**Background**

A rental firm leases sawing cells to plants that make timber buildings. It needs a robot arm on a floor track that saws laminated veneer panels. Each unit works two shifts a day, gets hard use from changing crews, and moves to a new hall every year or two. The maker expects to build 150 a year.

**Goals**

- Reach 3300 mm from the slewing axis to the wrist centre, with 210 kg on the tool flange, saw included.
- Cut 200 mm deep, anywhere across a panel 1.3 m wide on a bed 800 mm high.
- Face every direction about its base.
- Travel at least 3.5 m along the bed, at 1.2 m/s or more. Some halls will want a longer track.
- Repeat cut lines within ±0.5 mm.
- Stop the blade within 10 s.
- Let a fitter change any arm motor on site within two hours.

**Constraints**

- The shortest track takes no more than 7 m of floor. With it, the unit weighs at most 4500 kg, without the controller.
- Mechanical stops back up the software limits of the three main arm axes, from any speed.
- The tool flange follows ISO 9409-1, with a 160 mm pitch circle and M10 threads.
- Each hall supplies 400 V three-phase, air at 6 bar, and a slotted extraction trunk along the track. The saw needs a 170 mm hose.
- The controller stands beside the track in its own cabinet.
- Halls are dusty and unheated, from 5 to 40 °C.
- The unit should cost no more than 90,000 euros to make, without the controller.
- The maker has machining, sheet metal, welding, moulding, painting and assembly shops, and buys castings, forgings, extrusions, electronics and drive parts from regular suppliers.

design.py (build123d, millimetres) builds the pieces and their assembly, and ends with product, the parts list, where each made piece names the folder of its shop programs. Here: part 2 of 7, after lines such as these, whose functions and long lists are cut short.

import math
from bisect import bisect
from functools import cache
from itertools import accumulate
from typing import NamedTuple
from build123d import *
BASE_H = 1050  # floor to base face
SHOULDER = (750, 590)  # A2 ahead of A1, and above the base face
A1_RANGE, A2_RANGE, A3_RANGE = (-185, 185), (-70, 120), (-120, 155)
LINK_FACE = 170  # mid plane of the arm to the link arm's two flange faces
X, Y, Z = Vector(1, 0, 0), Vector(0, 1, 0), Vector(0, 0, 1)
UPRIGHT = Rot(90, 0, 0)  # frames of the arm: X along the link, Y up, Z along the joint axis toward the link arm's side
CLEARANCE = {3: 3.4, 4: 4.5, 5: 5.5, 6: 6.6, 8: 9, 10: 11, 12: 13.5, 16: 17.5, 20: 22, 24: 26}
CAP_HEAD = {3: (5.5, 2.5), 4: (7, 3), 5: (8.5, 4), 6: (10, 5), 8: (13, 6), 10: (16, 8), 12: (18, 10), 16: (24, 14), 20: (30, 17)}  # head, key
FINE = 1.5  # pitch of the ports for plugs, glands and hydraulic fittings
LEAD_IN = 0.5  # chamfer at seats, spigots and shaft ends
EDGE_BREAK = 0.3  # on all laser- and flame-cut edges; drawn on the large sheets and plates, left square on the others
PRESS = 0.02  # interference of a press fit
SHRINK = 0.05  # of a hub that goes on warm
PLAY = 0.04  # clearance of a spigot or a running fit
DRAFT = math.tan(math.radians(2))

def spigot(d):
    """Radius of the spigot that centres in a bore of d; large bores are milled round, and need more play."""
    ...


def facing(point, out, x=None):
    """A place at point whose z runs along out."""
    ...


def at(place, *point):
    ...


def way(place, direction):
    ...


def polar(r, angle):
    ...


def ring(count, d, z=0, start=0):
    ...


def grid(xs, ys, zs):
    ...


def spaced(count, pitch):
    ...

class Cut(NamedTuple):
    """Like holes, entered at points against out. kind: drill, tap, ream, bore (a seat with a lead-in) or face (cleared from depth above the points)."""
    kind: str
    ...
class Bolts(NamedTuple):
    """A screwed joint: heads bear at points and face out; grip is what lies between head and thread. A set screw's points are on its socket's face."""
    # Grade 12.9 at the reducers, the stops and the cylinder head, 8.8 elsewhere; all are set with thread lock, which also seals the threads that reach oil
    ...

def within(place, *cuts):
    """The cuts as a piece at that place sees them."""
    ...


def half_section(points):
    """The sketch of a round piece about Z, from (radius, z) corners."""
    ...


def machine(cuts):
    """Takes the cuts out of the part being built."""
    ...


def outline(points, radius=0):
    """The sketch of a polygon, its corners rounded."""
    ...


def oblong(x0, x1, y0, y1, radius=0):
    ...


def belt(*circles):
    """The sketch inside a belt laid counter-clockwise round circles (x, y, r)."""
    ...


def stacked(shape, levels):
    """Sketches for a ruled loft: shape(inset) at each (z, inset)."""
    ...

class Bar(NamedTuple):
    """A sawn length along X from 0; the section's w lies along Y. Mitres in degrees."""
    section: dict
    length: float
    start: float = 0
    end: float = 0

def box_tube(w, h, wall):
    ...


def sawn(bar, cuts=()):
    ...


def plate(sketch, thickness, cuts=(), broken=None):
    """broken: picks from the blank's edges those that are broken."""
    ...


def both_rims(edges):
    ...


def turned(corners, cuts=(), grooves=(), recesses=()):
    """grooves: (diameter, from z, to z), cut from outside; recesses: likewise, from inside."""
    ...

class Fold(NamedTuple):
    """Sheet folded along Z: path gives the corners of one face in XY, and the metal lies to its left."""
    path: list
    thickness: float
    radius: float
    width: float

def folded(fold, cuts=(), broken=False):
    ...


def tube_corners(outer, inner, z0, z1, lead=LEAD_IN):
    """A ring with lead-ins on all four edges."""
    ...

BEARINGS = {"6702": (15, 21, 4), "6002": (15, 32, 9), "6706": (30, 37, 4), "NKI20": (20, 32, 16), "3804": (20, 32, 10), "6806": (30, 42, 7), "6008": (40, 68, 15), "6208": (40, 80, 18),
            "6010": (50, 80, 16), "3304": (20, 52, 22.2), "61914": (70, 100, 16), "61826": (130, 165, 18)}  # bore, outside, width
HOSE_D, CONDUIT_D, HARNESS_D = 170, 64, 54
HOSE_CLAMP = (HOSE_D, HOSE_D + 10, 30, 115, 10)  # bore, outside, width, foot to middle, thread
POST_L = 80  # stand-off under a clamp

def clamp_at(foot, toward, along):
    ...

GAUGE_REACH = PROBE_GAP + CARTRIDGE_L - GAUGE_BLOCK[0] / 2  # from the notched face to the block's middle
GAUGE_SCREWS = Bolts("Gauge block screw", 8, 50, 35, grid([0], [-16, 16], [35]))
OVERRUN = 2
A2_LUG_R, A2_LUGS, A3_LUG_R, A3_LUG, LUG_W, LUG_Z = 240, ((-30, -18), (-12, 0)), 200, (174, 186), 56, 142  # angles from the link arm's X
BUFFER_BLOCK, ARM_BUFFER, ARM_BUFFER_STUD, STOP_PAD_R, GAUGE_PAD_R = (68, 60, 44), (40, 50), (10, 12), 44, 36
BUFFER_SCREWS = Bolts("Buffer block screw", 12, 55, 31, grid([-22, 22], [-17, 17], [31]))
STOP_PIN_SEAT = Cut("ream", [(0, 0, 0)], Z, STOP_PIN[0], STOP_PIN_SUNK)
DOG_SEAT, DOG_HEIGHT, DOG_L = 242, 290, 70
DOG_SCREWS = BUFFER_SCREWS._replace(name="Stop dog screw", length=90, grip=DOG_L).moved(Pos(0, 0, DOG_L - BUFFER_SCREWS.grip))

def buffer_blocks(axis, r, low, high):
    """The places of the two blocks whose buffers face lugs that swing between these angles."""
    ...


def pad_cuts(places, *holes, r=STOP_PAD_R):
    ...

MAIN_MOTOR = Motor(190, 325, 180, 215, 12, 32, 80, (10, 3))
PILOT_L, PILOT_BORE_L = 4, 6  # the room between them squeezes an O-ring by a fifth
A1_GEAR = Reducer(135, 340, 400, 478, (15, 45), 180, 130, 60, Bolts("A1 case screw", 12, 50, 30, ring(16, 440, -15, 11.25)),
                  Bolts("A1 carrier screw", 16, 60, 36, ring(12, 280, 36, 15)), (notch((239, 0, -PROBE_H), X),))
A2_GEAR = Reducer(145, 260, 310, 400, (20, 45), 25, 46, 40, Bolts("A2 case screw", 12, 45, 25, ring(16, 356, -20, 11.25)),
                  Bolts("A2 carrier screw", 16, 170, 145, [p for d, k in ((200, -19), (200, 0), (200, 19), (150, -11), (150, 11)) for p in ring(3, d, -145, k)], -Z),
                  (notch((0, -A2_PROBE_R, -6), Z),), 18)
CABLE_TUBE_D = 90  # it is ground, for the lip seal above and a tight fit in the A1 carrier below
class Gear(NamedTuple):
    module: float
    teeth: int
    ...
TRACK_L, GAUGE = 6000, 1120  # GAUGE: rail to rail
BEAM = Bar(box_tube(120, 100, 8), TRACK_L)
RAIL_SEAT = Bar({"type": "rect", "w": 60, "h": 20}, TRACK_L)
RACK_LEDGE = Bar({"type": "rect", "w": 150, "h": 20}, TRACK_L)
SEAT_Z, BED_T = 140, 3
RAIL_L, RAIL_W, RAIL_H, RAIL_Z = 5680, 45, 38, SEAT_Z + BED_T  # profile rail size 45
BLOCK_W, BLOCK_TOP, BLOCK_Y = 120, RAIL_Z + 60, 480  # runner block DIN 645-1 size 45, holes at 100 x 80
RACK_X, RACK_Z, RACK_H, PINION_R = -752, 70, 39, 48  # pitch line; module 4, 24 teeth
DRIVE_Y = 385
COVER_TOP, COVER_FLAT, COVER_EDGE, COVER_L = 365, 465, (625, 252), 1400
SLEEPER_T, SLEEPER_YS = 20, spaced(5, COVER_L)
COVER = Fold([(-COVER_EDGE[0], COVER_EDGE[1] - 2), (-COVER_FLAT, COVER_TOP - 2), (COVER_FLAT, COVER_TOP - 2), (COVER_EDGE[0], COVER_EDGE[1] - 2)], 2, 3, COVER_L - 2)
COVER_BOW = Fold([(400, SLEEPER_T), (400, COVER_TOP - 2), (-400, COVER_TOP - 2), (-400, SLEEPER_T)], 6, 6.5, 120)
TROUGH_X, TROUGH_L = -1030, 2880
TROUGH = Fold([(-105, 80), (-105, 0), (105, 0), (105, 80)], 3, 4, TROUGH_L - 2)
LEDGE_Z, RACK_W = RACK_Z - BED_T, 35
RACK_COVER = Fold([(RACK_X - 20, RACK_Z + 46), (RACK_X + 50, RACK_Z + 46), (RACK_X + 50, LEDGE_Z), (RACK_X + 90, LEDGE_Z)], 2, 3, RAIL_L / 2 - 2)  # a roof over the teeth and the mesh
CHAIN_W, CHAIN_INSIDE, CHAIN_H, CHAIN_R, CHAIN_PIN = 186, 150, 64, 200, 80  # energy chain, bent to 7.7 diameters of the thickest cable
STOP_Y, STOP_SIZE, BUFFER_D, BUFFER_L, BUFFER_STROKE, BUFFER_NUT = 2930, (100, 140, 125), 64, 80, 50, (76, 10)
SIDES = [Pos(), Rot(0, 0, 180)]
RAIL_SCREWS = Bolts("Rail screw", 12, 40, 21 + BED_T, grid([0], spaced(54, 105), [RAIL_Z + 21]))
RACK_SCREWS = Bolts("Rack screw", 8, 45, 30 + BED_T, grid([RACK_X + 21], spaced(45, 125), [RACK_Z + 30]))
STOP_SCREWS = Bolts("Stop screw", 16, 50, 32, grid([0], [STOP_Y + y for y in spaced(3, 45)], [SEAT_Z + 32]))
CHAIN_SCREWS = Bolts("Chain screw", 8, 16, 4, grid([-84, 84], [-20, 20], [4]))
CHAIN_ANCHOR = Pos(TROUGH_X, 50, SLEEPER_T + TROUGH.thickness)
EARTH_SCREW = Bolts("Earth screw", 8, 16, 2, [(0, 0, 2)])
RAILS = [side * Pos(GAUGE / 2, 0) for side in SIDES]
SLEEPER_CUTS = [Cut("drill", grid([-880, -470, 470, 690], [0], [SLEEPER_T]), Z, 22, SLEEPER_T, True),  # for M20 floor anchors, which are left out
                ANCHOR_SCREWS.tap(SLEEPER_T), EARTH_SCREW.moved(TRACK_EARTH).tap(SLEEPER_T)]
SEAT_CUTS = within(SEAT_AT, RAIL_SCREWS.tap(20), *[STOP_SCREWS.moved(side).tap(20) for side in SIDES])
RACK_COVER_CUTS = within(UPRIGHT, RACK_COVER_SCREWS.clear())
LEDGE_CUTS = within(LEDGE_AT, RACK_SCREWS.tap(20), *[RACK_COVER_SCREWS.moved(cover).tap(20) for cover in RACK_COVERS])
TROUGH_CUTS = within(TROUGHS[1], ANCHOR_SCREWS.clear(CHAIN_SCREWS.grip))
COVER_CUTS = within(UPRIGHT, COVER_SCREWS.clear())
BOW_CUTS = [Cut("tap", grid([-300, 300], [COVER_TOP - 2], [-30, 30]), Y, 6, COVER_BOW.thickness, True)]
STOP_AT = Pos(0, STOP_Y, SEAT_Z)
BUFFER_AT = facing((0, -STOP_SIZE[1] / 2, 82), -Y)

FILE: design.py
STOP_CUTS = [*within(STOP_AT, STOP_SCREWS.clear(), STOP_SCREWS.sunk(STOP_SIZE[2] - STOP_SCREWS.grip)),
             *[Cut("bore", [BUFFER_AT.position], -Y, BUFFER_D + 0.5, STOP_SIZE[1] / 2, True).moved(side) for side in SIDES]]


def make_sleeper():
    return plate(oblong(TROUGH_X - 125, 750, -100, 100, 15), SLEEPER_T, SLEEPER_CUTS)


def make_track_beam():
    return sawn(BEAM)


def make_rail_seat():
    return sawn(RAIL_SEAT, SEAT_CUTS)


def make_rack_ledge():
    return sawn(RACK_LEDGE, LEDGE_CUTS)


def make_cover_bow():
    return folded(COVER_BOW, BOW_CUTS, broken=True)


def make_track_cover():
    return folded(COVER, COVER_CUTS, broken=True)


def make_cable_trough():
    return folded(TROUGH, TROUGH_CUTS, broken=True)


def make_rack_cover():
    return folded(RACK_COVER, RACK_COVER_CUTS, broken=True)


def make_bed(x0, x1, top, bolts):
    return plate(Pos(0, 0, top - BED_T) * oblong(x0, x1, -RAIL_L / 2, RAIL_L / 2), BED_T, [bolts.clear()])


def make_chain_end():
    """An end link of the energy chain, with its foot and the comb to which the cables are tied; the chain leaves along +Y."""
    with BuildPart() as end:
        extrude(oblong(-CHAIN_W / 2, CHAIN_W / 2, -40, CHAIN_PIN, 4), CHAIN_SCREWS.grip)
        for x in (-CHAIN_W / 2, CHAIN_INSIDE / 2):
            extrude(Plane.YZ.offset(x) * belt((CHAIN_PIN, CHAIN_H / 2, CHAIN_H / 2 - 1), (40, CHAIN_H - 7, 6), (40, 7, 6)), (CHAIN_W - CHAIN_INSIDE) / 2, dir=X)
        with Locations((0, 60, CHAIN_H - 6)):
            Box(CHAIN_INSIDE + 2, 24, 6)
        with Locations(*grid(spaced(10, 14), [-28], [10])):
            Box(8, 20, 14)
        machine([CHAIN_SCREWS.clear()])
    return end.part


def make_stop_block():
    w, d, h = STOP_SIZE
    return plate(oblong(-w / 2, w / 2, -d / 2, d / 2), h, STOP_CUTS)


def make_buffer():
    """The threaded body, its collar, the rod and the steel head."""
    r, collar, head, tail = BUFFER_D / 2, BUFFER_NUT[0] / 2, (BUFFER_L - BUFFER_STROKE) / 2, STOP_SIZE[1] + BUFFER_NUT[1] + 5
    return turned([(0, BUFFER_L), (26, BUFFER_L), (28, BUFFER_L - 2), (28, BUFFER_L - head), (10, BUFFER_L - head), (10, head), (collar, head), (collar, 0), (r, 0), (r, 1 - tail),
                   (r - 1, -tail), (0, -tail)])


def make_rail_cap():
    r = RAIL_SCREWS.sunk(0).d / 2 + PRESS
    return turned([(0, 0), (r, 0), (r, -3.5), (r - LEAD_IN, -4), (0, -4)])


def rail_section(grow=0):
    half = [(22.5, 0), (22.5, 12), (16, 17), (16, 23), (22.5, 29), (22.5, 34), (19, 38)]
    return Plane.XZ * outline([*((x + grow, z + grow * (z > 30)) for x, z in half), *((-x - grow, z + grow * (z > 30)) for x, z in half[::-1])])


def make_rail():
    with BuildPart() as rail:
        extrude(Pos(0, 0, RAIL_Z) * rail_section(), RAIL_L / 2, both=True)
        machine([RAIL_SCREWS.clear(), RAIL_SCREWS.sunk(17)])
    return rail.part


BLOCK_SCREWS = Bolts("Block screw", 10, 35, 15, grid([-50, 50], [-40, 40], [BLOCK_TOP - 15]), -Z)
BLOCKS = [rail * Pos(0, y) for rail in RAILS for y in (-BLOCK_Y, BLOCK_Y)]


def make_guide_block():
    with BuildPart() as block:
        extrude(Pos(0, 0, RAIL_Z + 9) * oblong(-41, 41, -70, 70, 3), BLOCK_TOP - RAIL_Z - 10)
        extrude(Pos(0, 0, BLOCK_TOP - 15) * oblong(-BLOCK_W / 2, BLOCK_W / 2, -53, 53), 15)
        extrude(Pos(0, 0, RAIL_Z) * rail_section(PLAY), 80, both=True, mode=Mode.SUBTRACT)
        machine([BLOCK_SCREWS.clear()])
    return block.part


def make_rack():  # drawn to its pitch line
    with BuildPart() as rack:
        extrude(Pos(0, 0, RACK_Z) * oblong(RACK_X, RACK_X + RACK_W, -RAIL_L / 2, RAIL_L / 2), RACK_H)
        machine([RACK_SCREWS.clear(), RACK_SCREWS.sunk(RACK_H - 30)])
    return rack.part


# ---------------------------------------------------------------- carriage
CARRIAGE_W, CARRIAGE_L, DECK_TOP, DECK_T = 1380, 1300, 445, 25
FOOT_T, CHEEK_T, APRON_T, FOOT_NOTCH = 40, 20, 15, 90  # the buffers reach into the notches
# A bulkhead under each pedestal wall leads the robot's load into the runner blocks: at full reach and load the base tilts 0.46 mrad, and the welds see 40 to 70 MPa
BULKHEAD_T, BULKHEAD_Y, DRIVE_T = 50, 474, 25
BLOCK_SEAT = 0.4  # the blocks' seats are ground to one plane after welding and straightening
FOOT_Z = BLOCK_TOP - BLOCK_SEAT
FOOT_TOP = FOOT_Z + FOOT_T
DRIVE = Pos(RACK_X - PINION_R - 0.2, DRIVE_Y, FOOT_Z - DRIVE_T)  # flange face of the track gearbox
GEARBOX_H = 180
TRACK_MOTOR = DRIVE * facing((0, 0, GEARBOX_H), -Z, -Y)
# The gearbox stands on a slide under the drive plate: a jack screw sets the pinion's mesh, and four screws in slots lock it
GEARBOX_W, SLIDE_T, MESH_TRAVEL, DRIVE_PLATE_EDGE = 144, 20, 4, -105
GEARBOX_SCREWS = Bolts("Gearbox screw", 10, 35, SLIDE_T, ring(4, 165, -SLIDE_T, 45), -Z)
SLIDE_SCREWS = Bolts("Slide screw", 16, 45, DRIVE_T, grid([-60, 60], [-120, 120], [DRIVE_T]))
JACK_SCREW = Bolts("Jack screw", 10, 35, 0, [(-GEARBOX_W / 2 - 35, 0, DRIVE_T / 2)], -X, "ISO4026")
TRACK_MOTOR_SCREWS = MAIN_MOTOR.bolts("Track motor screw", 30)
FOOT_AT = Pos(GAUGE / 2, 0, FOOT_Z)
FOOT_CUTS = within(Pos(0, 0, FOOT_Z), *[BLOCK_SCREWS.moved(Pos(0, y)).tap() for y in (-BLOCK_Y, BLOCK_Y)])
DRIVE_PLATE_CUTS = [Cut("tap", [(DRIVE_PLATE_EDGE, 0, DRIVE_T / 2)], -X, JACK_SCREW.size, -DRIVE_PLATE_EDGE - GEARBOX_W / 2 - MESH_TRAVEL, True)]
SLIDE_AT = Pos(0, 0, -SLIDE_T)
SLIDE_CUTS = within(SLIDE_AT, GEARBOX_SCREWS.clear(), SLIDE_SCREWS.tap(SLIDE_T), Cut("bore", [(0, 0, 0)], Z, 130, SLIDE_T, True, 126))
CHAIN_DRIVER, CHAIN_ARM_T = Pos(TROUGH_X, -300, CHAIN_ANCHOR.position.Z + 2 * CHAIN_R), 15
CHAIN_ARM_AT = CHAIN_DRIVER * Pos(0, 0, -CHAIN_ARM_T)
CHAIN_ARM_CUTS = [CHAIN_SCREWS.moved(Pos(0, 0, CHAIN_ARM_T)).tap(CHAIN_ARM_T)]

PEDESTAL_X, PEDESTAL_W, PEDESTAL_D, WALL_T = -770, 790, 960, 12
MOUNT_T = 38  # faced from 40 on the welded pedestal
PLATFORM_TOP, PLATFORM_T, PLATFORM_X, PLATFORM_UNDER = BASE_H - MOUNT_T, 20, (-820, 455), 835
PEDESTAL_H = PLATFORM_TOP - PLATFORM_T - DECK_TOP
NOSE_L, NOSE_H = PLATFORM_X[1] - 5 - PEDESTAL_X, PLATFORM_UNDER - DECK_TOP
PEDESTAL = Pos(PEDESTAL_X, 0, DECK_TOP)
WALLS = [PEDESTAL * Pos(0, y) * UPRIGHT for y in (WALL_T - PEDESTAL_D / 2, PEDESTAL_D / 2)]
SIDE_AT = PEDESTAL * facing((0, 0, 0), X)
RIB_FOOT = NOSE_H + 9
RIB_AT = PEDESTAL * facing((PEDESTAL_W + 10, 0, RIB_FOOT), X)  # it carries the nose's upright on to the platform
NOSE = Fold([(PEDESTAL_W - 1, 0), (PEDESTAL_W - 1, NOSE_H + 1), (NOSE_L - 1, NOSE_H + 1), (NOSE_L - 1, PEDESTAL_H)], 8, 10, PEDESTAL_D - 2 * WALL_T)


def block_seats():
    """They run out at the foot's ends."""
    return [Pos(0, 0, BLOCK_SEAT) * oblong(-BLOCK_W, BLOCK_W / 2, side * (BLOCK_Y - 75), side * CARRIAGE_L / 2) for side in (-1, 1)]


def foot_outline():
    outer, end, side = (CARRIAGE_W - GAUGE) / 2, CARRIAGE_L / 2, BLOCK_W / 2 + 10
    half = [(outer, end), (side, end), (side, end - FOOT_NOTCH), (-side, end - FOOT_NOTCH)]
    return outline([*half, *((x, -y) for x, y in half[::-1])])


def make_carriage_foot():
    with BuildPart() as foot:
        extrude(foot_outline(), FOOT_T)
        chamfer(both_rims(foot.edges()), EDGE_BREAK)
        extrude(block_seats(), BLOCK_SEAT, dir=-Z, mode=Mode.SUBTRACT)
        machine(FOOT_CUTS)
    return foot.part


def make_carriage_cheek():
    return plate(oblong(APRON_T - CARRIAGE_L / 2, CARRIAGE_L / 2 - APRON_T, 0, DECK_TOP - DECK_T - FOOT_TOP), CHEEK_T)


def arch_outline(w):
    """A plate across the carriage, w to each side, that stands on both feet and clears the track's cover."""
    h, leg, gap = DECK_TOP - DECK_T - FOOT_TOP, COVER_EDGE[0] + 15, 12
    half = [(w, h), (w, 0), (leg, 0), (leg, COVER_EDGE[1] - FOOT_TOP + 4), (COVER_FLAT + 5, COVER_TOP - FOOT_TOP + gap)]
    return outline([*half, *((-x, y) for x, y in half[::-1])])


def make_carriage_apron():
    return plate(arch_outline(CARRIAGE_W / 2), APRON_T)


def make_carriage_bulkhead():
    return plate(arch_outline(CARRIAGE_W / 2 - CHEEK_T), BULKHEAD_T)


def make_carriage_deck():
    with BuildPart() as deck:
        extrude(oblong(-CARRIAGE_W / 2, CARRIAGE_W / 2, -CARRIAGE_L / 2, CARRIAGE_L / 2), DECK_T)
        extrude(oblong(-350, 280, -380, 380, 80), DECK_T, mode=Mode.SUBTRACT)  # manhole under the pedestal
        chamfer(both_rims(deck.edges()), EDGE_BREAK)
    return deck.part


def make_drive_plate():
    with BuildPart() as piece:
        with BuildSketch():
            add(oblong(DRIVE_PLATE_EDGE, 160, -155, 155, 15))
            RectangleRounded(GEARBOX_W + 2 * MESH_TRAVEL, GEARBOX_W + 1, 6, mode=Mode.SUBTRACT)
            with Locations(*[(x, y) for x, y, _ in SLIDE_SCREWS.points]):
                SlotCenterToCenter(2 * MESH_TRAVEL, 18, mode=Mode.SUBTRACT)
        extrude(amount=DRIVE_T)
        machine(DRIVE_PLATE_CUTS)
    return piece.part


def make_gearbox_slide():
    return plate(oblong(-90, 90, -145, 145, 15), SLIDE_T, SLIDE_CUTS)


def make_chain_arm():
    return plate(oblong(-CHAIN_W / 2 - 10, -TROUGH_X - CARRIAGE_W / 2, -45, CHAIN_PIN), CHAIN_ARM_T, CHAIN_ARM_CUTS)


def make_gearbox_case():
    with BuildPart() as case:
        revolve(half_section([(0, GEARBOX_H), (70, GEARBOX_H), (70, 0), (spigot(130), 0), (spigot(130), -20), (45, -50), (0, -50)]), Axis.Z)
        extrude(oblong(-GEARBOX_W / 2, GEARBOX_W / 2, -GEARBOX_W / 2, GEARBOX_W / 2, 8), 20)
        extrude(Pos(0, 0, GEARBOX_H - 24) * oblong(-95, 95, -95, 95, 12), 24)
        machine([*GEARBOX_THREADS, Cut("bore", [(0, 0, GEARBOX_H)], Z, MAIN_MOTOR.pilot, 5), Cut("drill", [(0, 0, GEARBOX_H)], Z, 46 + PLAY, GEARBOX_H + 50, True),
                 Cut("drill", [(0, 0, 88)], Z, 110, 70, True)])
    return case.part


GEARBOX_THREADS = [GEARBOX_SCREWS.tap(20), TRACK_MOTOR_SCREWS.moved(facing((0, 0, GEARBOX_H), -Z)).tap(24)]


def make_gearbox_input():
    m, top = MAIN_MOTOR, GEARBOX_H - 28
    with BuildPart() as sun:
        revolve(half_section([(0, top - 54), (m.shaft / 2 + PRESS, top - 54), (m.shaft / 2 + PRESS, top), (23, top), (23, 87.9), (40, 87.9), (40, 70.5), (0, 70.5)]), Axis.Z)
        extrude(Pos(0, 0, top - 54) * oblong(0, m.shaft / 2 + m.key[1] + 0.3, -m.key[0] / 2, m.key[0] / 2), 54, mode=Mode.SUBTRACT)
    return sun.part


PINION_Z = (RACK_Z + 2 - DRIVE.position.Z, RACK_Z + 42 - DRIVE.position.Z)
PINION_WASHER = (50, 17, 3)
PINION_SCREW = Bolts("Pinion screw", 16, 30, PINION_WASHER[2] + 0.5, [(0, 0, PINION_Z[0] - PINION_WASHER[2])], -Z)


def make_gearbox_output():
    with BuildPart() as shaft:
        revolve(half_section([(0, 70), (54, 70), (54, 18.1), (23, 18.1), (23, PINION_Z[1]), (20, PINION_Z[1]), (20, PINION_Z[0] + 0.5), (0, PINION_Z[0] + 0.5)]), Axis.Z)
        extrude(Pos(0, 0, PINION_Z[0] + 2) * oblong(16, 23, -6, 6), 36)  # parallel key
        machine([PINION_SCREW.tap()])
    return shaft.part


def make_track_pinion():  # drawn to its pitch circle
    with BuildPart() as pinion:
        revolve(half_section(tube_corners(2 * PINION_R, 40 + PRESS, *PINION_Z)), Axis.Z)
        extrude(Pos(0, 0, PINION_Z[0]) * oblong(0, 23.3, -6, 6), 40, mode=Mode.SUBTRACT)
    return pinion.part


# ---------------------------------------------------------------- outriggers, mast and boxes
FRAME, PAD_T, PAD_W = 60, 10, 120  # square tube; bolting pads
FRAME_Y, FRAME_Z, FRAME_X = PEDESTAL_D / 2 + PAD_T + FRAME / 2, 925, (-1660, -225)
STRUT_X, STRUT_SLOPE = -1075, 37
MAST_X, MAST_TOP, MAST_BRACE_RUN, BOOM_OUT = -1370, 4280, 525, 150
DUCT_Y, DUCT_Z = 100, (380, 1070)
DUCT_AXIS = Pos(FRAME_X[0] - HOSE_CLAMP[3], DUCT_Y)
OUTRIGGER = Bar(box_tube(FRAME, FRAME, 4), FRAME_X[1] - FRAME_X[0])
STRUT = Bar(box_tube(50, 50, 3), 560, 90 - STRUT_SLOPE)
TIE = Bar(box_tube(FRAME, FRAME, 4), 2 * FRAME_Y - FRAME)
HANGER = Bar(box_tube(40, 40, 3), 490)
MAST = Bar(box_tube(FRAME, FRAME, 4), MAST_TOP - FRAME_Z - FRAME / 2)
MAST_BRACE = Bar(box_tube(40, 40, 3), MAST_BRACE_RUN * math.sqrt(2), -45, 45)
MAST_HEAD = Bar(box_tube(50, 50, 3), 330)
BOOM = Bar(box_tube(50, 50, 3), 660)
LINE_POST = Bar({"type": "tube", "d": 35, "wall": 4}, 280)  # it holds the tool's lines over the base's plugs, and the column passes above it
LINE_POST_AT = Pos(-615, 110, PLATFORM_TOP)

OUTRIGGERS = [Pos(FRAME_X[0], y, FRAME_Z) for y in (-FRAME_Y, FRAME_Y)]
STRUTS = [Pos(STRUT_X, y * (FRAME_Y - 5), FRAME_Z - FRAME / 2) * UPRIGHT * Rot(0, 0, -STRUT_SLOPE) for y in (-1, 1)]
PAD_SPOTS = [Pos(FRAME_X[1] - PAD_W / 2 + 5, 0, FRAME_Z) * UPRIGHT, Pos(STRUT_X, 0, FRAME_Z - FRAME / 2) * UPRIGHT * Rot(0, 0, -STRUT_SLOPE) * Pos(505, 0)]
PADS = [spot * side * Pos(0, 0, PEDESTAL_D / 2) for side in (Pos(), Rot(0, 180, 0)) for spot in PAD_SPOTS]
PAD_SCREWS = Bolts("Pad screw", 12, 25, PAD_T, grid([0], [-46, 46], [PAD_T]))
TIE_AT = Pos(FRAME_X[0] + FRAME / 2, -TIE.length / 2, FRAME_Z) * Rot(0, 0, 90)
HANGER_AT = Pos(FRAME_X[0] + 20, DUCT_Y, FRAME_Z - FRAME / 2) * Rot(0, 90, 0)
MAST_AT = Pos(MAST_X, FRAME_Y, FRAME_Z + FRAME / 2) * Rot(0, -90, 0)
HEAD_AT = Pos(MAST_X, FRAME_Y + 70, MAST_TOP + 25) * Rot(0, 0, -90)
BOOM_AT = Pos(MAST_X + 25, FRAME_Y - BOOM_OUT, MAST_TOP + 25)
MAST_CLAMPS = [clamp_at((MAST_X - FRAME / 2, FRAME_Y, z), -X, Z) for z in (1760, 2920)]
BOOM_CLAMPS = [clamp_at(at(BOOM_AT, x, 0, -25 - POST_L), -Z, X) for x in (130, 480)]
DUCT_CLAMPS = [clamp_at((FRAME_X[0], DUCT_Y, z), -X, Z) for z in (FRAME_Z, 440)]
LINE_CLAMP = clamp_at(at(LINE_POST_AT, LINE_POST.section["d"] / 2, 0, 270), X, Y)


def clamp_screws(name, clamps, grip, size=10):
    """Screws through the support into the feet of clamps that all stand the same way."""
    return Bolts(name, size, max(16, 5 * math.floor((grip + 15) / 5)), grip, [at(c, -grip, 0, 0) for c in clamps], way(clamps[0], -X))


def through_tube(bolts, bar):
    """Holes for screws whose heads bear inside a square tube: the far wall lets head and key pass."""
    wall, across = bar.section["wall"], bar.section["w"]
    outside = bolts.below(wall - across)
    return [Cut("drill", outside, bolts.out, CAP_HEAD[bolts.size][0] + 2, wall, True), Cut("drill", outside, bolts.out, CLEARANCE[bolts.size], across, True)]


MAST_SCREWS = clamp_screws("Mast clamp screw", MAST_CLAMPS, MAST.section["wall"])
BOOM_SCREWS = clamp_screws("Boom clamp screw", BOOM_CLAMPS, BOOM.section["wall"] + POST_L)._replace(length=100)
TIE_SCREW = clamp_screws("Tie clamp screw", DUCT_CLAMPS[:1], TIE.section["wall"])
HANGER_SCREW = clamp_screws("Hanger clamp screw", DUCT_CLAMPS[1:], HANGER.section["wall"])
LINE_SCREW = clamp_screws("Line clamp screw", [LINE_CLAMP], LINE_POST.section["d"], 8)
LINE_TUBE_AT = LINE_POST_AT * Pos(0, 0, PAD_T) * Rot(0, -90, 0)
MAST_CUTS, BOOM_CUTS = within(MAST_AT, *through_tube(MAST_SCREWS, MAST)), within(BOOM_AT, *through_tube(BOOM_SCREWS, BOOM))
TIE_CUTS, HANGER_CUTS = within(TIE_AT, *through_tube(TIE_SCREW, TIE)), within(HANGER_AT, *through_tube(HANGER_SCREW, HANGER))
LINE_POST_CUTS = within(LINE_TUBE_AT, LINE_SCREW.clear())
PAD_CUTS = [PAD_SCREWS.clear()]
CLEAT, CLEAT_X, CLEAT_LINE = Pos(0, -FRAME_Y - FRAME / 2, FRAME_Z) * UPRIGHT, (-752, -508), 25  # holds the lines that climb the pedestal
RISERS = {"motors": (-715, 26), "air": (-686, 12), "data": (-660, 16), "encoder": (-637, 12), "spindle": (-615, 20), "earth": (-575, 8), "valves": (-540, 12)}  # x, diameter
CLEAT_SCREWS = Bolts("Cleat screw", 6, 50, 44, grid([CLEAT_X[0] + 10, CLEAT_X[1] - 10], [0], [44]))
OUTRIGGER_CUTS = within(OUTRIGGERS[0], CLEAT_SCREWS.moved(CLEAT).tap(OUTRIGGER.section["wall"]))

CABINET, CABINET_SIZE = facing((PEDESTAL_X, -70, 775), -X), (700, 490, 490)  # on the pedestal's left side; width, height, depth
CABINET_GAP = 75
CABINET_SCREWS = Bolts("Cabinet screw", 10, 16, 5, grid([-375, 375], [-170, 170], [5]))
FUSE_BOX, FUSE_BOX_SIZE = Pos(-255, -PEDESTAL_D / 2, 680) * UPRIGHT, (400, 300, 120)
FUSE_BOX_SCREWS = Bolts("Fuse box screw", 6, 16, 5, grid([-215, 215], [-125, 125], [5]))

FOOT_BOLTS = Bolts("Base bolt", 24, 55, 26, [(sx * a, sy * b, 26) for sx in (-1, 1) for sy in (-1, 1) for a, b in ((370, 295), (295, 370))], Z, "ISO4017")
BASE_PINS = [(365, 365), (-365, -365)]  # a dowel places the base, and a diamond pin clocks it

WALL_CUTS = within(WALLS[0], *[PAD_SCREWS.moved(pad).tap(WALL_T) for pad in PADS[:2]], FUSE_BOX_SCREWS.moved(FUSE_BOX).tap(WALL_T))
SIDE_CUTS = within(SIDE_AT, CABINET_SCREWS.moved(CABINET).tap(WALL_T))
PLATFORM_AT = Pos(0, 0, PLATFORM_TOP - PLATFORM_T)
PLATFORM_CUTS = within(PLATFORM_AT, PAD_SCREWS.moved(LINE_POST_AT).tap(PLATFORM_T))
MOUNT_CUTS = [FOOT_BOLTS.moved(Pos(0, 0, MOUNT_T)).tap(MOUNT_T), Cut("ream", [(*p, MOUNT_T) for p in BASE_PINS], Z, 20, MOUNT_T, True)]


def make_pedestal_wall():
    return plate(outline([(0, 0), (PEDESTAL_W, 0), (PEDESTAL_W, NOSE_H), (NOSE_L, NOSE_H), (NOSE_L, PEDESTAL_H), (0, PEDESTAL_H)]), WALL_T, WALL_CUTS)


def make_pedestal_side():
    return plate(oblong(WALL_T - PEDESTAL_D / 2, PEDESTAL_D / 2 - WALL_T, 0, PEDESTAL_H), WALL_T, SIDE_CUTS)


def make_pedestal_rib():
    return plate(oblong(WALL_T - PEDESTAL_D / 2, PEDESTAL_D / 2 - WALL_T, 0, PEDESTAL_H - RIB_FOOT), WALL_T)


def make_pedestal_nose():
    return folded(NOSE)


def make_platform():
    return plate(oblong(*PLATFORM_X, -PEDESTAL_D / 2 - 5, PEDESTAL_D / 2 + 5, 6), PLATFORM_T, PLATFORM_CUTS, both_rims)


def mount_outline():
    """A pad under each corner of the base, and a relief between them."""
    rim = [tuple(at(Rot(0, 0, 90 * k), x, y))[:2] for k in range(4) for x, y in ((420, -190), (390, -160), (390, 160), (420, 190), (420, 420))]
    return (outline(rim, 20) - oblong(-250, 250, -250, 250, 80)).face()


def make_mounting_plate():
    return plate(mount_outline(), MOUNT_T, MOUNT_CUTS)


def make_bolting_pad():
    return plate(oblong(-PAD_W / 2, PAD_W / 2, -PAD_W / 2 - 5, PAD_W / 2 + 5, 6), PAD_T, PAD_CUTS)


def make_outrigger():
    return sawn(OUTRIGGER, OUTRIGGER_CUTS)


def make_cable_cleat():  # its two halves are drawn as one
    return plate(oblong(*CLEAT_X, -10, 10, 3), CLEAT_SCREWS.grip, [CLEAT_SCREWS.clear(), *[Cut("drill", [(x, 10, CLEAT_LINE)], Y, d + 1, 20, True) for x, d in RISERS.values()]])


def make_outrigger_strut():
    return sawn(STRUT)


def make_outrigger_tie():
    return sawn(TIE, TIE_CUTS)


def make_duct_hanger():
    return sawn(HANGER, HANGER_CUTS)


def make_mast():
    return sawn(MAST, MAST_CUTS)


def make_mast_brace():
    return sawn(MAST_BRACE)


def make_mast_head():
    return sawn(MAST_HEAD)


def make_boom():
    return sawn(BOOM, BOOM_CUTS)


def make_line_post():
    return sawn(LINE_POST, LINE_POST_CUTS)


def make_duct(start, end, beads):
    """Galvanised pipe along Z, with swaged beads."""
    r = HOSE_D / 2
    ribs = [p for z in beads for p in ((r, z - 8), (r + 5, z - 3), (r + 5, z + 3), (r, z + 8))]
    return turned([(r, start), *ribs, (r, end), (r - 1.5, end), (r - 1.5, start)])


SHOE_L, SHOE_COLLAR = 330, 30


def make_duct_shoe():
    """The down duct's outlet, long and narrow to run in the slot of the hall's extraction trunk."""
    with BuildPart() as shoe:
        for wall, mode in ((1.5, Mode.ADD), (0, Mode.SUBTRACT)):
            r = HOSE_D / 2 - PRESS + wall
            loft([Face(Wire.make_circle(r)), Pos(0, 0, -SHOE_L) * Face(Wire.make_ellipse(30 + wall, 240 + wall))], ruled=True, mode=mode)
            extrude(Face(Wire.make_circle(r)), SHOE_COLLAR, dir=Z, mode=mode)
    return shoe.part


def wall_lugs(bolts):
    """The sketches of the two straps by which a box is screwed on."""
    reach = max(x for x, _, _ in bolts.points) + 14
    return [oblong(-reach, reach, y - 15, y + 15, 4) for y in {y for _, y, _ in bolts.points}]


def make_cabinet():
    """It lies on its back, -Y up: the lid lifts off upward, where nothing is in its way. The filter fan and its outlet are in the free side."""
    (w, h, d), gap, lid, wall = CABINET_SIZE, CABINET_GAP, 54, 3
    with BuildPart() as cabinet:
        extrude(Pos(0, 0, gap) * oblong(-w / 2, w / 2, -h / 2, h / 2), d)
        extrude(Pos(0, 0, gap - 8) * oblong(-w / 2 - 8, w / 2 + 8, -h / 2, lid - h / 2), d + 16)
        extrude(Pos(0, 0, gap - 4) * oblong(-w / 2 - 4, w / 2 + 4, h / 2 - 40, h / 2), d + 8)  # rim of the gland plate
        extrude(wall_lugs(CABINET_SCREWS), CABINET_SCREWS.grip)
        extrude([oblong(20 - w / 2, w / 2 - 20, y - 3, y + 3) for y in {y for _, y, _ in CABINET_SCREWS.points}], gap)
        for side in (-1, 1):  # filter housings with their louvres, and the lid's locks
            with Locations((side * 230, 30 + side * 80, gap + d)):
                Box(124, 124, 16)
                with Locations(*grid([0], spaced(6, 18), [8])):
                    Box(100, 8, 8, mode=Mode.SUBTRACT)
            with Locations((side * 250, -h / 2, gap + d - 40)):
                Cylinder(14, 6, rotation=(90, 0, 0))
        extrude(Pos(0, 0, gap + wall) * oblong(wall - w / 2, w / 2 - wall, wall - h / 2, h / 2 - wall), d - 2 * wall, mode=Mode.SUBTRACT)
        machine([CABINET_SCREWS.clear()])
    return cabinet.part


FUSE_BOX_GLANDS = grid(spaced(4, 60), [-FUSE_BOX_SIZE[1] / 2 - 16], [60])


def make_fuse_box():
    (w, h, d), door, wall = FUSE_BOX_SIZE, 30, 4
    with BuildPart() as box:
        extrude(oblong(2 - w / 2, w / 2 - 2, 2 - h / 2, h / 2 - 2, 16), d - door)
        extrude(Pos(0, 0, d - door) * oblong(-w / 2, w / 2, -h / 2, h / 2, 16), door)
        chamfer(box.faces().sort_by(Axis.Z)[-1].edges(), 2)
        extrude(Pos(0, 0, d) * oblong(-175, 140, -62, -42, 4), 4, taper=30)  # the ledge under the flap
        with Locations(*grid([20 - w / 2, w / 2 - 20], [20 - h / 2, h / 2 - 20], [d]), (-18, 124, d)):  # the cover's screws, and the flap's catch
            Cylinder(6, 5)
        extrude(wall_lugs(FUSE_BOX_SCREWS), FUSE_BOX_SCREWS.grip)
        add([facing(p, Y) * turned([(0, 19), (14, 19), (14, 8), (9, 0), (0, 0)]) for p in FUSE_BOX_GLANDS])
        extrude(Pos(0, 0, wall) * oblong(2 + wall - w / 2, w / 2 - wall - 2, 2 + wall - h / 2, h / 2 - wall - 2, 12), d - 2 * wall - 2, mode=Mode.SUBTRACT)
        machine([FUSE_BOX_SCREWS.clear()])
    return box.part


def make_fuse_box_flap():
    with BuildPart() as flap:
        extrude(Pos(0, 0, FUSE_BOX_SIZE[2]) * oblong(-175, 140, -25, 100, 8), 12, taper=20)
    return flap.part


# ---------------------------------------------------------------- base frame
FOOTPRINT, BASE_FOOT, BASE_TOP, BASE_WALL = 830, 28, 200, 20
PYRAMID = ((20, 404, 184), (182, 252, 104))  # z, middle to a flat, half its width
TOWER = ((20, -412, -255, 130), (325, -385, -255, 115))  # z, back, front, half width
TOWER_WALL, LID_FRONT, DOG_WAY_R = 16, -262, 338  # the dog passes through the tower's front, under the lid
A1_AT = facing((0, 0, BASE_TOP), -Z)  # in the base's frame
A1_CASE_AT = UPRIGHT.inverse() * A1_AT  # in the column's frame
TOWER_LEAN = math.degrees(math.atan2(TOWER[1][1] - TOWER[0][1], TOWER[1][0] - TOWER[0][0]))
PANEL_AT = Pos(TOWER[0][1], 0, TOWER[0][0]) * Rot(0, TOWER_LEAN, 0) * facing((0, 0, 150), -X)  # connector panel on the tower's back
PANEL_T = 4
PANEL_SCREWS = Bolts("Panel screw", 6, 12, PANEL_T, grid([-84, 84], [-95, 95], [PANEL_T]))
SOCKETS = [Pos(x, 0, PANEL_T) for x in (-36, 36)]  # motor and data connectors
SOCKET_SCREWS = Bolts("Socket screw", 4, 8, 4, grid([-16, 16], [-65, 65], [4]))  # size 24B: holes at 130 x 32, window 112 x 35
TOWER_LID_AT = Pos(0, 0, TOWER[1][0])
TOWER_SCREWS = Bolts("Tower screw", 6, 16, PANEL_T, [(x, side * y, PANEL_T) for x, y in ((-377, 60), (-340, 107)) for side in (-1, 1)])
A1_GAUGE_AT = Pos(A1_GEAR.rim / 2 + GAUGE_REACH, 0, BASE_TOP)
# A1 turns more than a full circle, so its stop gives way: from either side the dog pushes it along a curved channel behind the ring, up to the buffer at the other end
CHANNEL_R, CHANNEL_OUTSIDE, CHANNEL_END_WALL, CHANNEL_CORNER = (262, 322), (250, 340), 25, 9
CHANNEL_FOOT, CHANNEL_FLOOR, CHANNEL_TOP = 60, 212, 252
TRAILER_HALF, TRAILER_PLAY, TRAILER_GAP = 10, 0.25, 2  # degrees to each end; play a side; from its shoulders up to the dog
TRAILER_LEAD, TRAILER_NOSE_R, TRAILER_LIFT = 11, 300, 1  # degrees by which it runs ahead of the dog; outside of its nose; from its nose up to the lid
TRAILER_H = TOWER[1][0] - TRAILER_LIFT - CHANNEL_FLOOR
TRAILER_SHOULDER = DOG_HEIGHT - BUFFER_BLOCK[1] / 2 - TRAILER_GAP - CHANNEL_FLOOR
TRAILER_TRAVEL = A1_RANGE[1] + OVERRUN + TRAILER_LEAD - 180
A1_BUFFER_R, A1_BUFFER_Z = 287, 235
TRAILER_AT = Pos(-A1_BUFFER_R, 0, CHANNEL_FLOOR)
A1_BUFFERS = [Rot(0, 0, 180 + side * (TRAILER_TRAVEL + TRAILER_HALF)) * facing((A1_BUFFER_R, side * ARM_BUFFER[1], A1_BUFFER_Z), -Y * side) for side in (-1, 1)]
A1_BUFFER_THREAD = Cut("tap", [(0, 0, -CHANNEL_END_WALL - 1)], -Z, ARM_BUFFER_STUD[0], CHANNEL_END_WALL + 1, True)
CHIP_HOLES = Cut("drill", grid([-290], [-65, 65], [CHANNEL_FLOOR]), Z, 20, BASE_WALL, True)  # sawdust falls out of the channel here
EARTH_AT = Pos(-388, -230, FOOT_BOLTS.grip) * Rot(0, 0, 180)  # a bare spot face for the earth lead
FLANK_LEAN = math.degrees(math.atan2(PYRAMID[0][1] - PYRAMID[1][1], PYRAMID[1][0] - PYRAMID[0][0]))
FLANK_AT = Pos(-115, -PYRAMID[0][1], PYRAMID[0][0]) * Rot(-FLANK_LEAN, 0, 0) * facing((0, 0, 55), -Y)
FLANK_PLUG = Bolts("Flank plug", 16, 16, 0, [(0, 0, 0)], Z, "ISO4026")  # it closes the thread for the transport bracket
BASE_CUTS = [
    Cut("face", [(0, 0, BASE_TOP)], Z, 410, 5, cored=174), Cut("bore", [(0, 0, BASE_TOP)], Z, A1_GEAR.spigot, 36, True, 174),
    Cut("face", [*FOOT_BOLTS.points, EARTH_AT.position], Z, 50, 4), FOOT_BOLTS.clear(), EARTH_SCREW.moved(EARTH_AT).tap(),
    Cut("ream", [(*p, BASE_FOOT) for p in BASE_PINS], Z, 20, BASE_FOOT, True),
    Cut("face", [A1_GAUGE_AT.position], Z, 80, 5), GAUGE_SCREWS.moved(A1_GAUGE_AT).tap(), TOWER_SCREWS.moved(TOWER_LID_AT).tap(),
    Cut("face", [(0, 0, BASE_TOP - 36)], -Z, 320, 5, cored=174), A1_GEAR.output_bolts.moved(A1_AT).clear(), PANEL_SCREWS.moved(PANEL_AT).tap(TOWER_WALL + 1),
    *[A1_BUFFER_THREAD.moved(place) for place in A1_BUFFERS], CHIP_HOLES, FLANK_PLUG.moved(FLANK_AT).tap(BASE_WALL + 1)]


def octagon(z, flat, half, radius):
    return Pos(0, 0, z) * outline([p for k in range(4) for p in (tuple(at(Rot(0, 0, 90 * k), flat, s * half))[:2] for s in (-1, 1))], radius)


def between(rows, z):
    (z0, *a), (z1, *b) = rows
    return z, *(p + (q - p) * (z - z0) / (z1 - z0) for p, q in zip(a, b))


def tower_section(z, inset=0):
    _, back, front, half = between(TOWER, z)
    return Pos(0, 0, z) * oblong(back + inset, front - inset + DRAFT * (TOWER[1][0] - z) / 2, inset - half, half - inset, 22 - inset)


def curved(radii, half, past, radius, inset=0):
    """The sketch of a part of a ring behind A1, half degrees to each side; its ends lie parallel to the radii there, and past further on."""
    (a, inner, b), (c, outer, d) = ([polar(r, 180 + side * (half + math.degrees(math.asin((past - inset) / r)))) for side in (-1, 0, 1)] for r in (radii[0] + inset, radii[1] - inset))
    face = Face(Wire([Edge.make_three_point_arc(c, outer, d), Edge.make_line(d, b), Edge.make_three_point_arc(b, inner, a), Edge.make_line(a, c)]))
    return face.fillet_2d(radius, face.vertices())


def channel_section(inset=0):
    return curved(CHANNEL_R, TRAILER_TRAVEL + TRAILER_HALF, ARM_BUFFER[1], CHANNEL_CORNER, inset)


def channel_outside(inset):
    return curved(CHANNEL_OUTSIDE, TRAILER_TRAVEL + TRAILER_HALF, ARM_BUFFER[1] + CHANNEL_END_WALL, CHANNEL_CORNER, inset)


def base_skin(stock=0):
    half = FOOTPRINT / 2
    with BuildPart() as skin:
        loft(stacked(lambda i: oblong(i - half, half - i, i - half, half - i, 45 - i), [(-stock, -stock * DRAFT), (BASE_FOOT - 3, 0.9), (BASE_FOOT, 4)]), ruled=True)
        loft([octagon(*PYRAMID[0], 50), octagon(*PYRAMID[1], 50), octagon(PYRAMID[1][0] + 8, PYRAMID[1][1] - 18, PYRAMID[1][2] - 7, 50)], ruled=True)
        loft([tower_section(TOWER[0][0]), tower_section(TOWER[1][0] + stock)], ruled=True)
        add(cone(0, 0, DOG_WAY_R + 3, TOWER[1][0] + 6, CHANNEL_TOP), mode=Mode.SUBTRACT)
        loft(stacked(channel_outside, [(CHANNEL_FOOT, 0.6 * DRAFT * (CHANNEL_FOOT - CHANNEL_TOP)), (CHANNEL_TOP, 0)]), ruled=True)
        if stock:
            loft(stacked(channel_section, [(CHANNEL_FLOOR + stock, stock + DRAFT * (CHANNEL_TOP - CHANNEL_FLOOR)), (CHANNEL_TOP + stock, stock)]), ruled=True, mode=Mode.SUBTRACT)
        else:
            extrude(Pos(0, 0, CHANNEL_FLOOR) * channel_section(), CHANNEL_TOP - CHANNEL_FLOOR, dir=Z, mode=Mode.SUBTRACT)
        revolve(half_section([(0, BASE_TOP + stock), (200 - stock * DRAFT, BASE_TOP + stock), (201, 175), (0, 175)]), Axis.Z)
        with Locations(A1_GAUGE_AT * Pos(0, 0, -100)):  # boss for the A1 gauge
            Cone(42, 36 - 0.06 * stock, 100 + stock, align=(Align.CENTER, Align.CENTER, Align.MIN))
    return skin.part


def base_room():
    roof, inset = BASE_TOP - 38, BASE_WALL * 1.37
    under, behind, top = CHANNEL_FLOOR - BASE_WALL, DOG_WAY_R + TOWER_WALL, TOWER[1][0] + 6
    inner = lambda z: (z, between(PYRAMID, z)[1] - inset, between(PYRAMID, z)[2] - inset * 0.41, 30)
    window = Plane.YZ.offset(215) * outline([(-105, 52), (105, 52), (72, 150), (-72, 150)], 22)
    with BuildPart() as room:
        loft([tower_section(30, TOWER_WALL), tower_section(top, TOWER_WALL)], ruled=True)
        revolve(half_section([(0, under), (CHANNEL_OUTSIDE[1], under), (behind, CHANNEL_TOP), (behind, top), (0, top)]), Axis.Z, mode=Mode.SUBTRACT)
        loft([octagon(-6, *inner(20)[1:]), octagon(*inner(20)), octagon(*inner(roof))], ruled=True)
        for k in range(4):
            extrude(Rot(0, 0, 45 + 90 * k) * window, 200)
        extrude(PANEL_AT * Pos(0, 0, -25) * oblong(-66, 66, -72, 72, 10), 30)
        with Locations((0, 0, roof)):
            Cylinder(87, 100)
    return room.part


def make_base_frame():
    with BuildPart() as base:
        add(base_skin())
        add(base_room(), mode=Mode.SUBTRACT)
        machine(BASE_CUTS)
    return base.part


def trailer_outlines():
    """Of the trailing stop's body, and of its nose, whose flanks lie flat on the dog's."""
    inner, outer = CHANNEL_R[0] + TRAILER_PLAY, CHANNEL_R[1] - TRAILER_PLAY
    return [Pos(A1_BUFFER_R, 0) * sketch for sketch in (curved((inner, outer), TRAILER_HALF, 0, 3), curved((inner, TRAILER_NOSE_R), TRAILER_LEAD, -BUFFER_BLOCK[0] / 2, 3))]


def make_trailing_stop():
    """It slides dry, and the tower's lid keeps it in its channel"""
    with BuildPart() as stop:
        for sketch, high in zip(trailer_outlines(), (TRAILER_SHOULDER, TRAILER_H)):
            extrude(sketch, high, dir=Z)
    return stop.part


TOWER_LID_CUTS = [TOWER_SCREWS.clear()]
PANEL_CUTS = [PANEL_SCREWS.clear(), *[SOCKET_SCREWS.moved(s).tap(PANEL_T) for s in SOCKETS]]


def make_tower_lid():
    _, back, _, half = TOWER[1]
    return plate(oblong(back - 3, LID_FRONT, -half - 3, half + 3, 22), PANEL_T, TOWER_LID_CUTS)


def make_connector_panel():
    with BuildPart() as panel:
        extrude(oblong(-96, 96, -108, 108, 8), PANEL_T)
        for socket in SOCKETS:
            extrude(Pos(socket.position.X, 0) * oblong(-17.5, 17.5, -56, 56, 3), PANEL_T, mode=Mode.SUBTRACT)
        machine(PANEL_CUTS)
    return panel.part


def make_connector():
    """Bulkhead housing with its keyed plug and locking levers."""
    with BuildPart() as connector:
        extrude(oblong(-25, 25, -71, 71, 4), 4)
        loft(stacked(lambda i: oblong(i / 3 - 22, 22 - i / 3, i - 57, 57 - i, 5), [(4, 0), (60, 0), (90, 18)]), ruled=True)
        extrude(Pos(0, 0, 20) * oblong(-27, 27, -40, 40, 2), 12)
        Cylinder(18, 110, align=(Align.CENTER, Align.CENTER, Align.MIN))
        machine([SOCKET_SCREWS.clear()])
    return connector.part


LUG_MOUTH = (34, 0, 7)


def make_earth_lug():
    with BuildPart() as lug:
        extrude(belt((0, 0, 8), (15, 0, 4)), EARTH_SCREW.grip)
        extrude(oblong(13, 19, -3, 3), LUG_MOUTH[2])
        add(facing(LUG_MOUTH, -X) * turned([(0, 21), (4.5, 21), (4.5, 0), (3, 0), (3, 14), (0, 14)]))
        machine([EARTH_SCREW.clear()])
    return lug.part


# ---------------------------------------------------------------- rotating column (X forward, Y up from the base face)
COLUMN_ROWS = [(-293, 528, 652, -46, 78, 4.5, 0), (-200, 474, 664, -48, 94, 4.5, 0), (-80, 392, 676, -48, 112, 5, 0), (100, 368, 692, -50, 118, 5, 0),
               (300, 400, 722, -72, 118, 5, 0), (520, 408, 770, -96, 114, 5, 0), (740, 402, 780, -100, 110, 5, 0)]
COLUMN_WALL, RING_Y, RING_R, SCALLOP_H, DRUM_R = 15, 245, 239, 42, 205
DRUM_Z = (-110, -40, LINK_FACE - A2_GEAR.flange[1])  # far rim, motor face, reducer face
A1_WHEEL, A1_PINION = Gear(3, 100, 30, 130 - SHRINK, (18, 4), (144, 4)), Gear(3, 24, 32, MAIN_MOTOR.shaft + PRESS, MAIN_MOTOR.key, (56, 24)).locked("A1 pinion screw", 8)
A1_MOTOR_Z, A1_MOTOR_Y, A1_WHEEL_Y = -A1_WHEEL.module * (A1_WHEEL.teeth + A1_PINION.teeth) / 2, 425, 346
A1_MOTOR = facing((0, A1_MOTOR_Y, A1_MOTOR_Z), -Y, -Z)
A1_MOTOR_SCREWS = MAIN_MOTOR.bolts("A1 motor screw", 30)
A1_WHEEL_AT = facing((0, A1_WHEEL_Y, 0), Y)
A1_PINION_AT = facing((0, A1_WHEEL_Y - 1, A1_MOTOR_Z), Y, -Z)
A1_BEARING_Y, A1_SEAL_Y, CABLE_TUBE = 380, 402, tube_corners(CABLE_TUBE_D, 82, 196, 432, 1)
RING_BAND_Y = 316  # up to here the ring's wall stays 36 thick, so that the riser feeds every lug of its foot
A1_BEARING_SEAT = BEARINGS["61826"][1] + PLAY / 2  # H7: the outer ring's load stands still, so it slides in; the inner ring is tight on the reducer's input
A2_AT = Pos(*SHOULDER, LINK_FACE)
A2_PLATE_T, A2_PLATE_D, A2_PLATE_PILOT = 22, 340, 240
A2_PLATE_AT = Pos(*SHOULDER, DRUM_Z[1] - A2_PLATE_T)
A2_MOTOR = A2_PLATE_AT * Rot(0, 0, 90)
A2_MOTOR_SCREWS = MAIN_MOTOR.bolts("A2 motor screw", 30)
A2_PLATE_SCREWS = Bolts("Motor flange screw", 10, 40, A2_PLATE_T, ring(8, 272, 0, 22.5), -Z)
PIVOT, PIVOT_FACE, PIVOT_D, PIVOT_DEPTH = (-243, 582), 223.8, 50, 56  # the balancer's rear pin
PIVOT_TIP, PIVOT_ROOT, PIVOT_ROOT_AT = 43, 66, (PIVOT[0] + 17, PIVOT[1])  # its boss spreads toward the pull: 58 kN bend it with 70 MPa where it leaves the body
PIVOT_LOCK = Bolts("Pivot set screw", 10, 16, 0, [(PIVOT[0], PIVOT[1] + PIVOT_D / 2 - PLAY + 16, PIVOT_FACE - 30)], Y, "ISO4026")
HARNESS_FACE, HARNESS_T = 245, 8
HARNESS_SCREWS = Bolts("Harness plate screw", 8, 20, HARNESS_T, grid([-60, 80], [372], [HARNESS_FACE + HARNESS_T]))
RAIL_Y, RAIL_T = 810, 8  # conduit rail
RAIL_REAR = Bolts("Rail post screw", 10, 110, POST_L + RAIL_T, [(-190, RAIL_Y + RAIL_T, 0)], Y)
RAIL_FRONT = Bolts("Rail front screw", 10, 25, RAIL_T, [(590, RAIL_Y + RAIL_T, 0)], Y)
OIL_PLUG = (16, 12, 22, 6)
COLUMN_PLUGS = [facing((SHOULDER[0], SHOULDER[1] - DRUM_R + 3, 8), -Y), facing((0, 330, RING_R - 3), Z)]  # the oil of A2 and A1 is drawn off here
FILLERS = Bolts("Filler plug", 16, 16, 0, [(SHOULDER[0], SHOULDER[1] + DRUM_R - 3, 70), (120, 409, 150)], Y, "ISO4026")  # and filled here; set in sealant
DOG_AT = facing((DOG_SEAT, DOG_HEIGHT, 0), X, Z)
CABLE_WINDOWS = ((-150, 520, 35), (230, 560, 45))  # near side, far side: x, y, radius
A2_BUFFERS = buffer_blocks(Pos(*SHOULDER, DRUM_Z[2]), A2_LUG_R, A2_RANGE[0] + A2_LUGS[0][0], A2_RANGE[1] + A2_LUGS[1][1])


def plug_cuts(places, wall):
    return [cut for p in places for cut in (Cut("face", [p.position], way(p, Z), 26, 5), Cut("tap", [p.position], way(p, Z), OIL_PLUG[0], wall, True, fine=FINE))]


COLUMN_CUTS = [
    Cut("face", [(0, RING_Y, 0)], -Y, 2 * RING_R + 6, 3, cored=394), Cut("bore", [(0, RING_Y, 0)], -Y, A1_GEAR.pilot, 40, True, 394, sealed=True), A1_GEAR.case_bolts.moved(A1_CASE_AT).tap(),
    Cut("face", [(0, A1_BEARING_Y, 0)], -Y, 196, 4, cored=152), Cut("bore", [(0, A1_BEARING_Y, 0)], -Y, A1_BEARING_SEAT, 18, False, 152), Cut("bore", [(0, A1_SEAL_Y, 0)], -Y, 110, 12, False, 100),
    Cut("bore", [A1_MOTOR.position], Y, MAIN_MOTOR.pilot, PILOT_BORE_L, False, 25), Cut("face", [(0, 411, A1_MOTOR_Z)], Y, 90, 8, cored=25), A1_MOTOR_SCREWS.moved(A1_MOTOR).tap(),
    RAIL_REAR.tap(), RAIL_FRONT.tap(), *pad_cuts(A2_BUFFERS, BUFFER_SCREWS.tap(), STOP_PIN_SEAT), DOG_SCREWS.tap().moved(DOG_AT), STOP_PIN_SEAT.moved(DOG_AT),
    Cut("face", [(*SHOULDER, DRUM_Z[2])], Z, 2 * DRUM_R, 3, cored=304), Cut("bore", [(*SHOULDER, DRUM_Z[2])], Z, A2_GEAR.pilot, 32, True, 304, sealed=True), A2_GEAR.case_bolts.moved(A2_AT).tap(),
    Cut("face", [(*PIVOT, PIVOT_FACE)], Z, 90, 25, cored=44), Cut("bore", [(*PIVOT, PIVOT_FACE)], Z, PIVOT_D, PIVOT_DEPTH, False, 44), Cut("tap", PIVOT_LOCK.below(-6), Y, 10, 25, True),
    Cut("face", HARNESS_SCREWS.below(HARNESS_T), Z, 44, 3), HARNESS_SCREWS.tap(),
    Cut("face", [(*SHOULDER, DRUM_Z[1])], -Z, 358.4, 4, cored=234), Cut("bore", [(*SHOULDER, DRUM_Z[1])], -Z, A2_PLATE_PILOT, 30, True, 234, sealed=True),
    A2_PLATE_SCREWS.moved(A2_PLATE_AT).tap(30), *plug_cuts(COLUMN_PLUGS[:1], 46), *plug_cuts(COLUMN_PLUGS[1:], 18),
    *[Cut("tap", [p], Y, FILLERS.size, wall, True) for p, wall in zip(FILLERS.below(-3), (48, 26))]]
# the A1 motor's threads run on as holes for the machining fixture's screws
FIXTURE_HOLES = Cut("drill", [p + Y * 8 for p in A1_MOTOR_SCREWS.moved(A1_MOTOR).tap().points], Y, 6.5, 54, True)
STANDING = facing((0, 0, 0), Y)  # turns a round body about Z into one about Y


def cone(x, y, r, z0, z1, stock=0):
    """A cast boss from z0, where its radius is r, with draft toward z1."""
    tall = abs(z1 - z0) + stock
    return Solid.make_cone(r, r - DRAFT * tall, tall, Plane((x, y, z0), z_dir=(0, 0, z1 - z0)))


@cache
def column_ring(stock=0):
    with BuildPart() as foot:
        revolve(half_section([(0, RING_Y - stock), (RING_R, RING_Y - stock), (RING_R, 384), (232, 397), (215, 406), (140, 419), (0, 432)]), Axis.Z)
        with BuildSketch(Plane.XY.offset(RING_Y + SCALLOP_H)):  # scallops between the reducer's screws
            with Locations(*ring(16, 2 * RING_R + 6)[1:]):  # the stop dog's boss stands in place of the first
                Circle(22)
        extrude(amount=-SCALLOP_H - stock, mode=Mode.SUBTRACT)
    return STANDING * foot.part


def column_drum(stock=0):
    far, _, near = DRUM_Z
    return Pos(*SHOULDER) * turned([(0, far), (DRUM_R - 9, far), (DRUM_R - 4, far + 5), (DRUM_R, 0), (DRUM_R - (near + stock) * DRAFT, near + stock), (0, near + stock)])


A1_SEAT = [(-115, A1_MOTOR_Y, -300), (115, A1_MOTOR_Y, -86)]  # corners of the flat that is milled for the motor


def a1_motor_pad():
    half = MAIN_MOTOR.square / 2 + 8
    with BuildPart() as pad:
        loft(stacked(lambda i: oblong(i - half, half - i, 380 + i, A1_MOTOR_Y + 8 - 0.7 * i, 14), [(-20, 0), (A1_MOTOR_Z - half, 8)]), ruled=True)
        loft(stacked(lambda i: oblong(i - 68, 68 - i, 318 + i, 410 - i, 14), [(-20, 0), (A1_MOTOR_Z - 62, 6)]), ruled=True)  # round the pinion
    return pad.part


def pivot_boss():
    with BuildPart() as boss:
        for centre, z, inset in ((PIVOT_ROOT_AT, -30, 18), (PIVOT_ROOT_AT, -14, 3), (PIVOT_ROOT_AT, 0, 0), (PIVOT, PIVOT_FACE, PIVOT_ROOT - PIVOT_TIP)):
            with BuildSketch(Plane((*centre, z))):
                Circle(PIVOT_ROOT - inset)
        loft(ruled=True)
    return boss.part


def pad_web(place):
    """It ties a buffer's boss into the drum."""
    pad, axis = Vector(*tuple(place.position)[:2]), Vector(*SHOULDER)
    root = axis + (pad - axis).normalized() * (DRUM_R - 25)
    shape = lambda i: belt((pad.X, pad.Y, STOP_PAD_R - 1 - i), (root.X, root.Y, STOP_PAD_R + 20 - i))
    with BuildPart() as web:
        loft(stacked(shape, [(-8, 5), (0, 0), (DRUM_Z[2] - 18, 4)]), ruled=True)
    return web.part
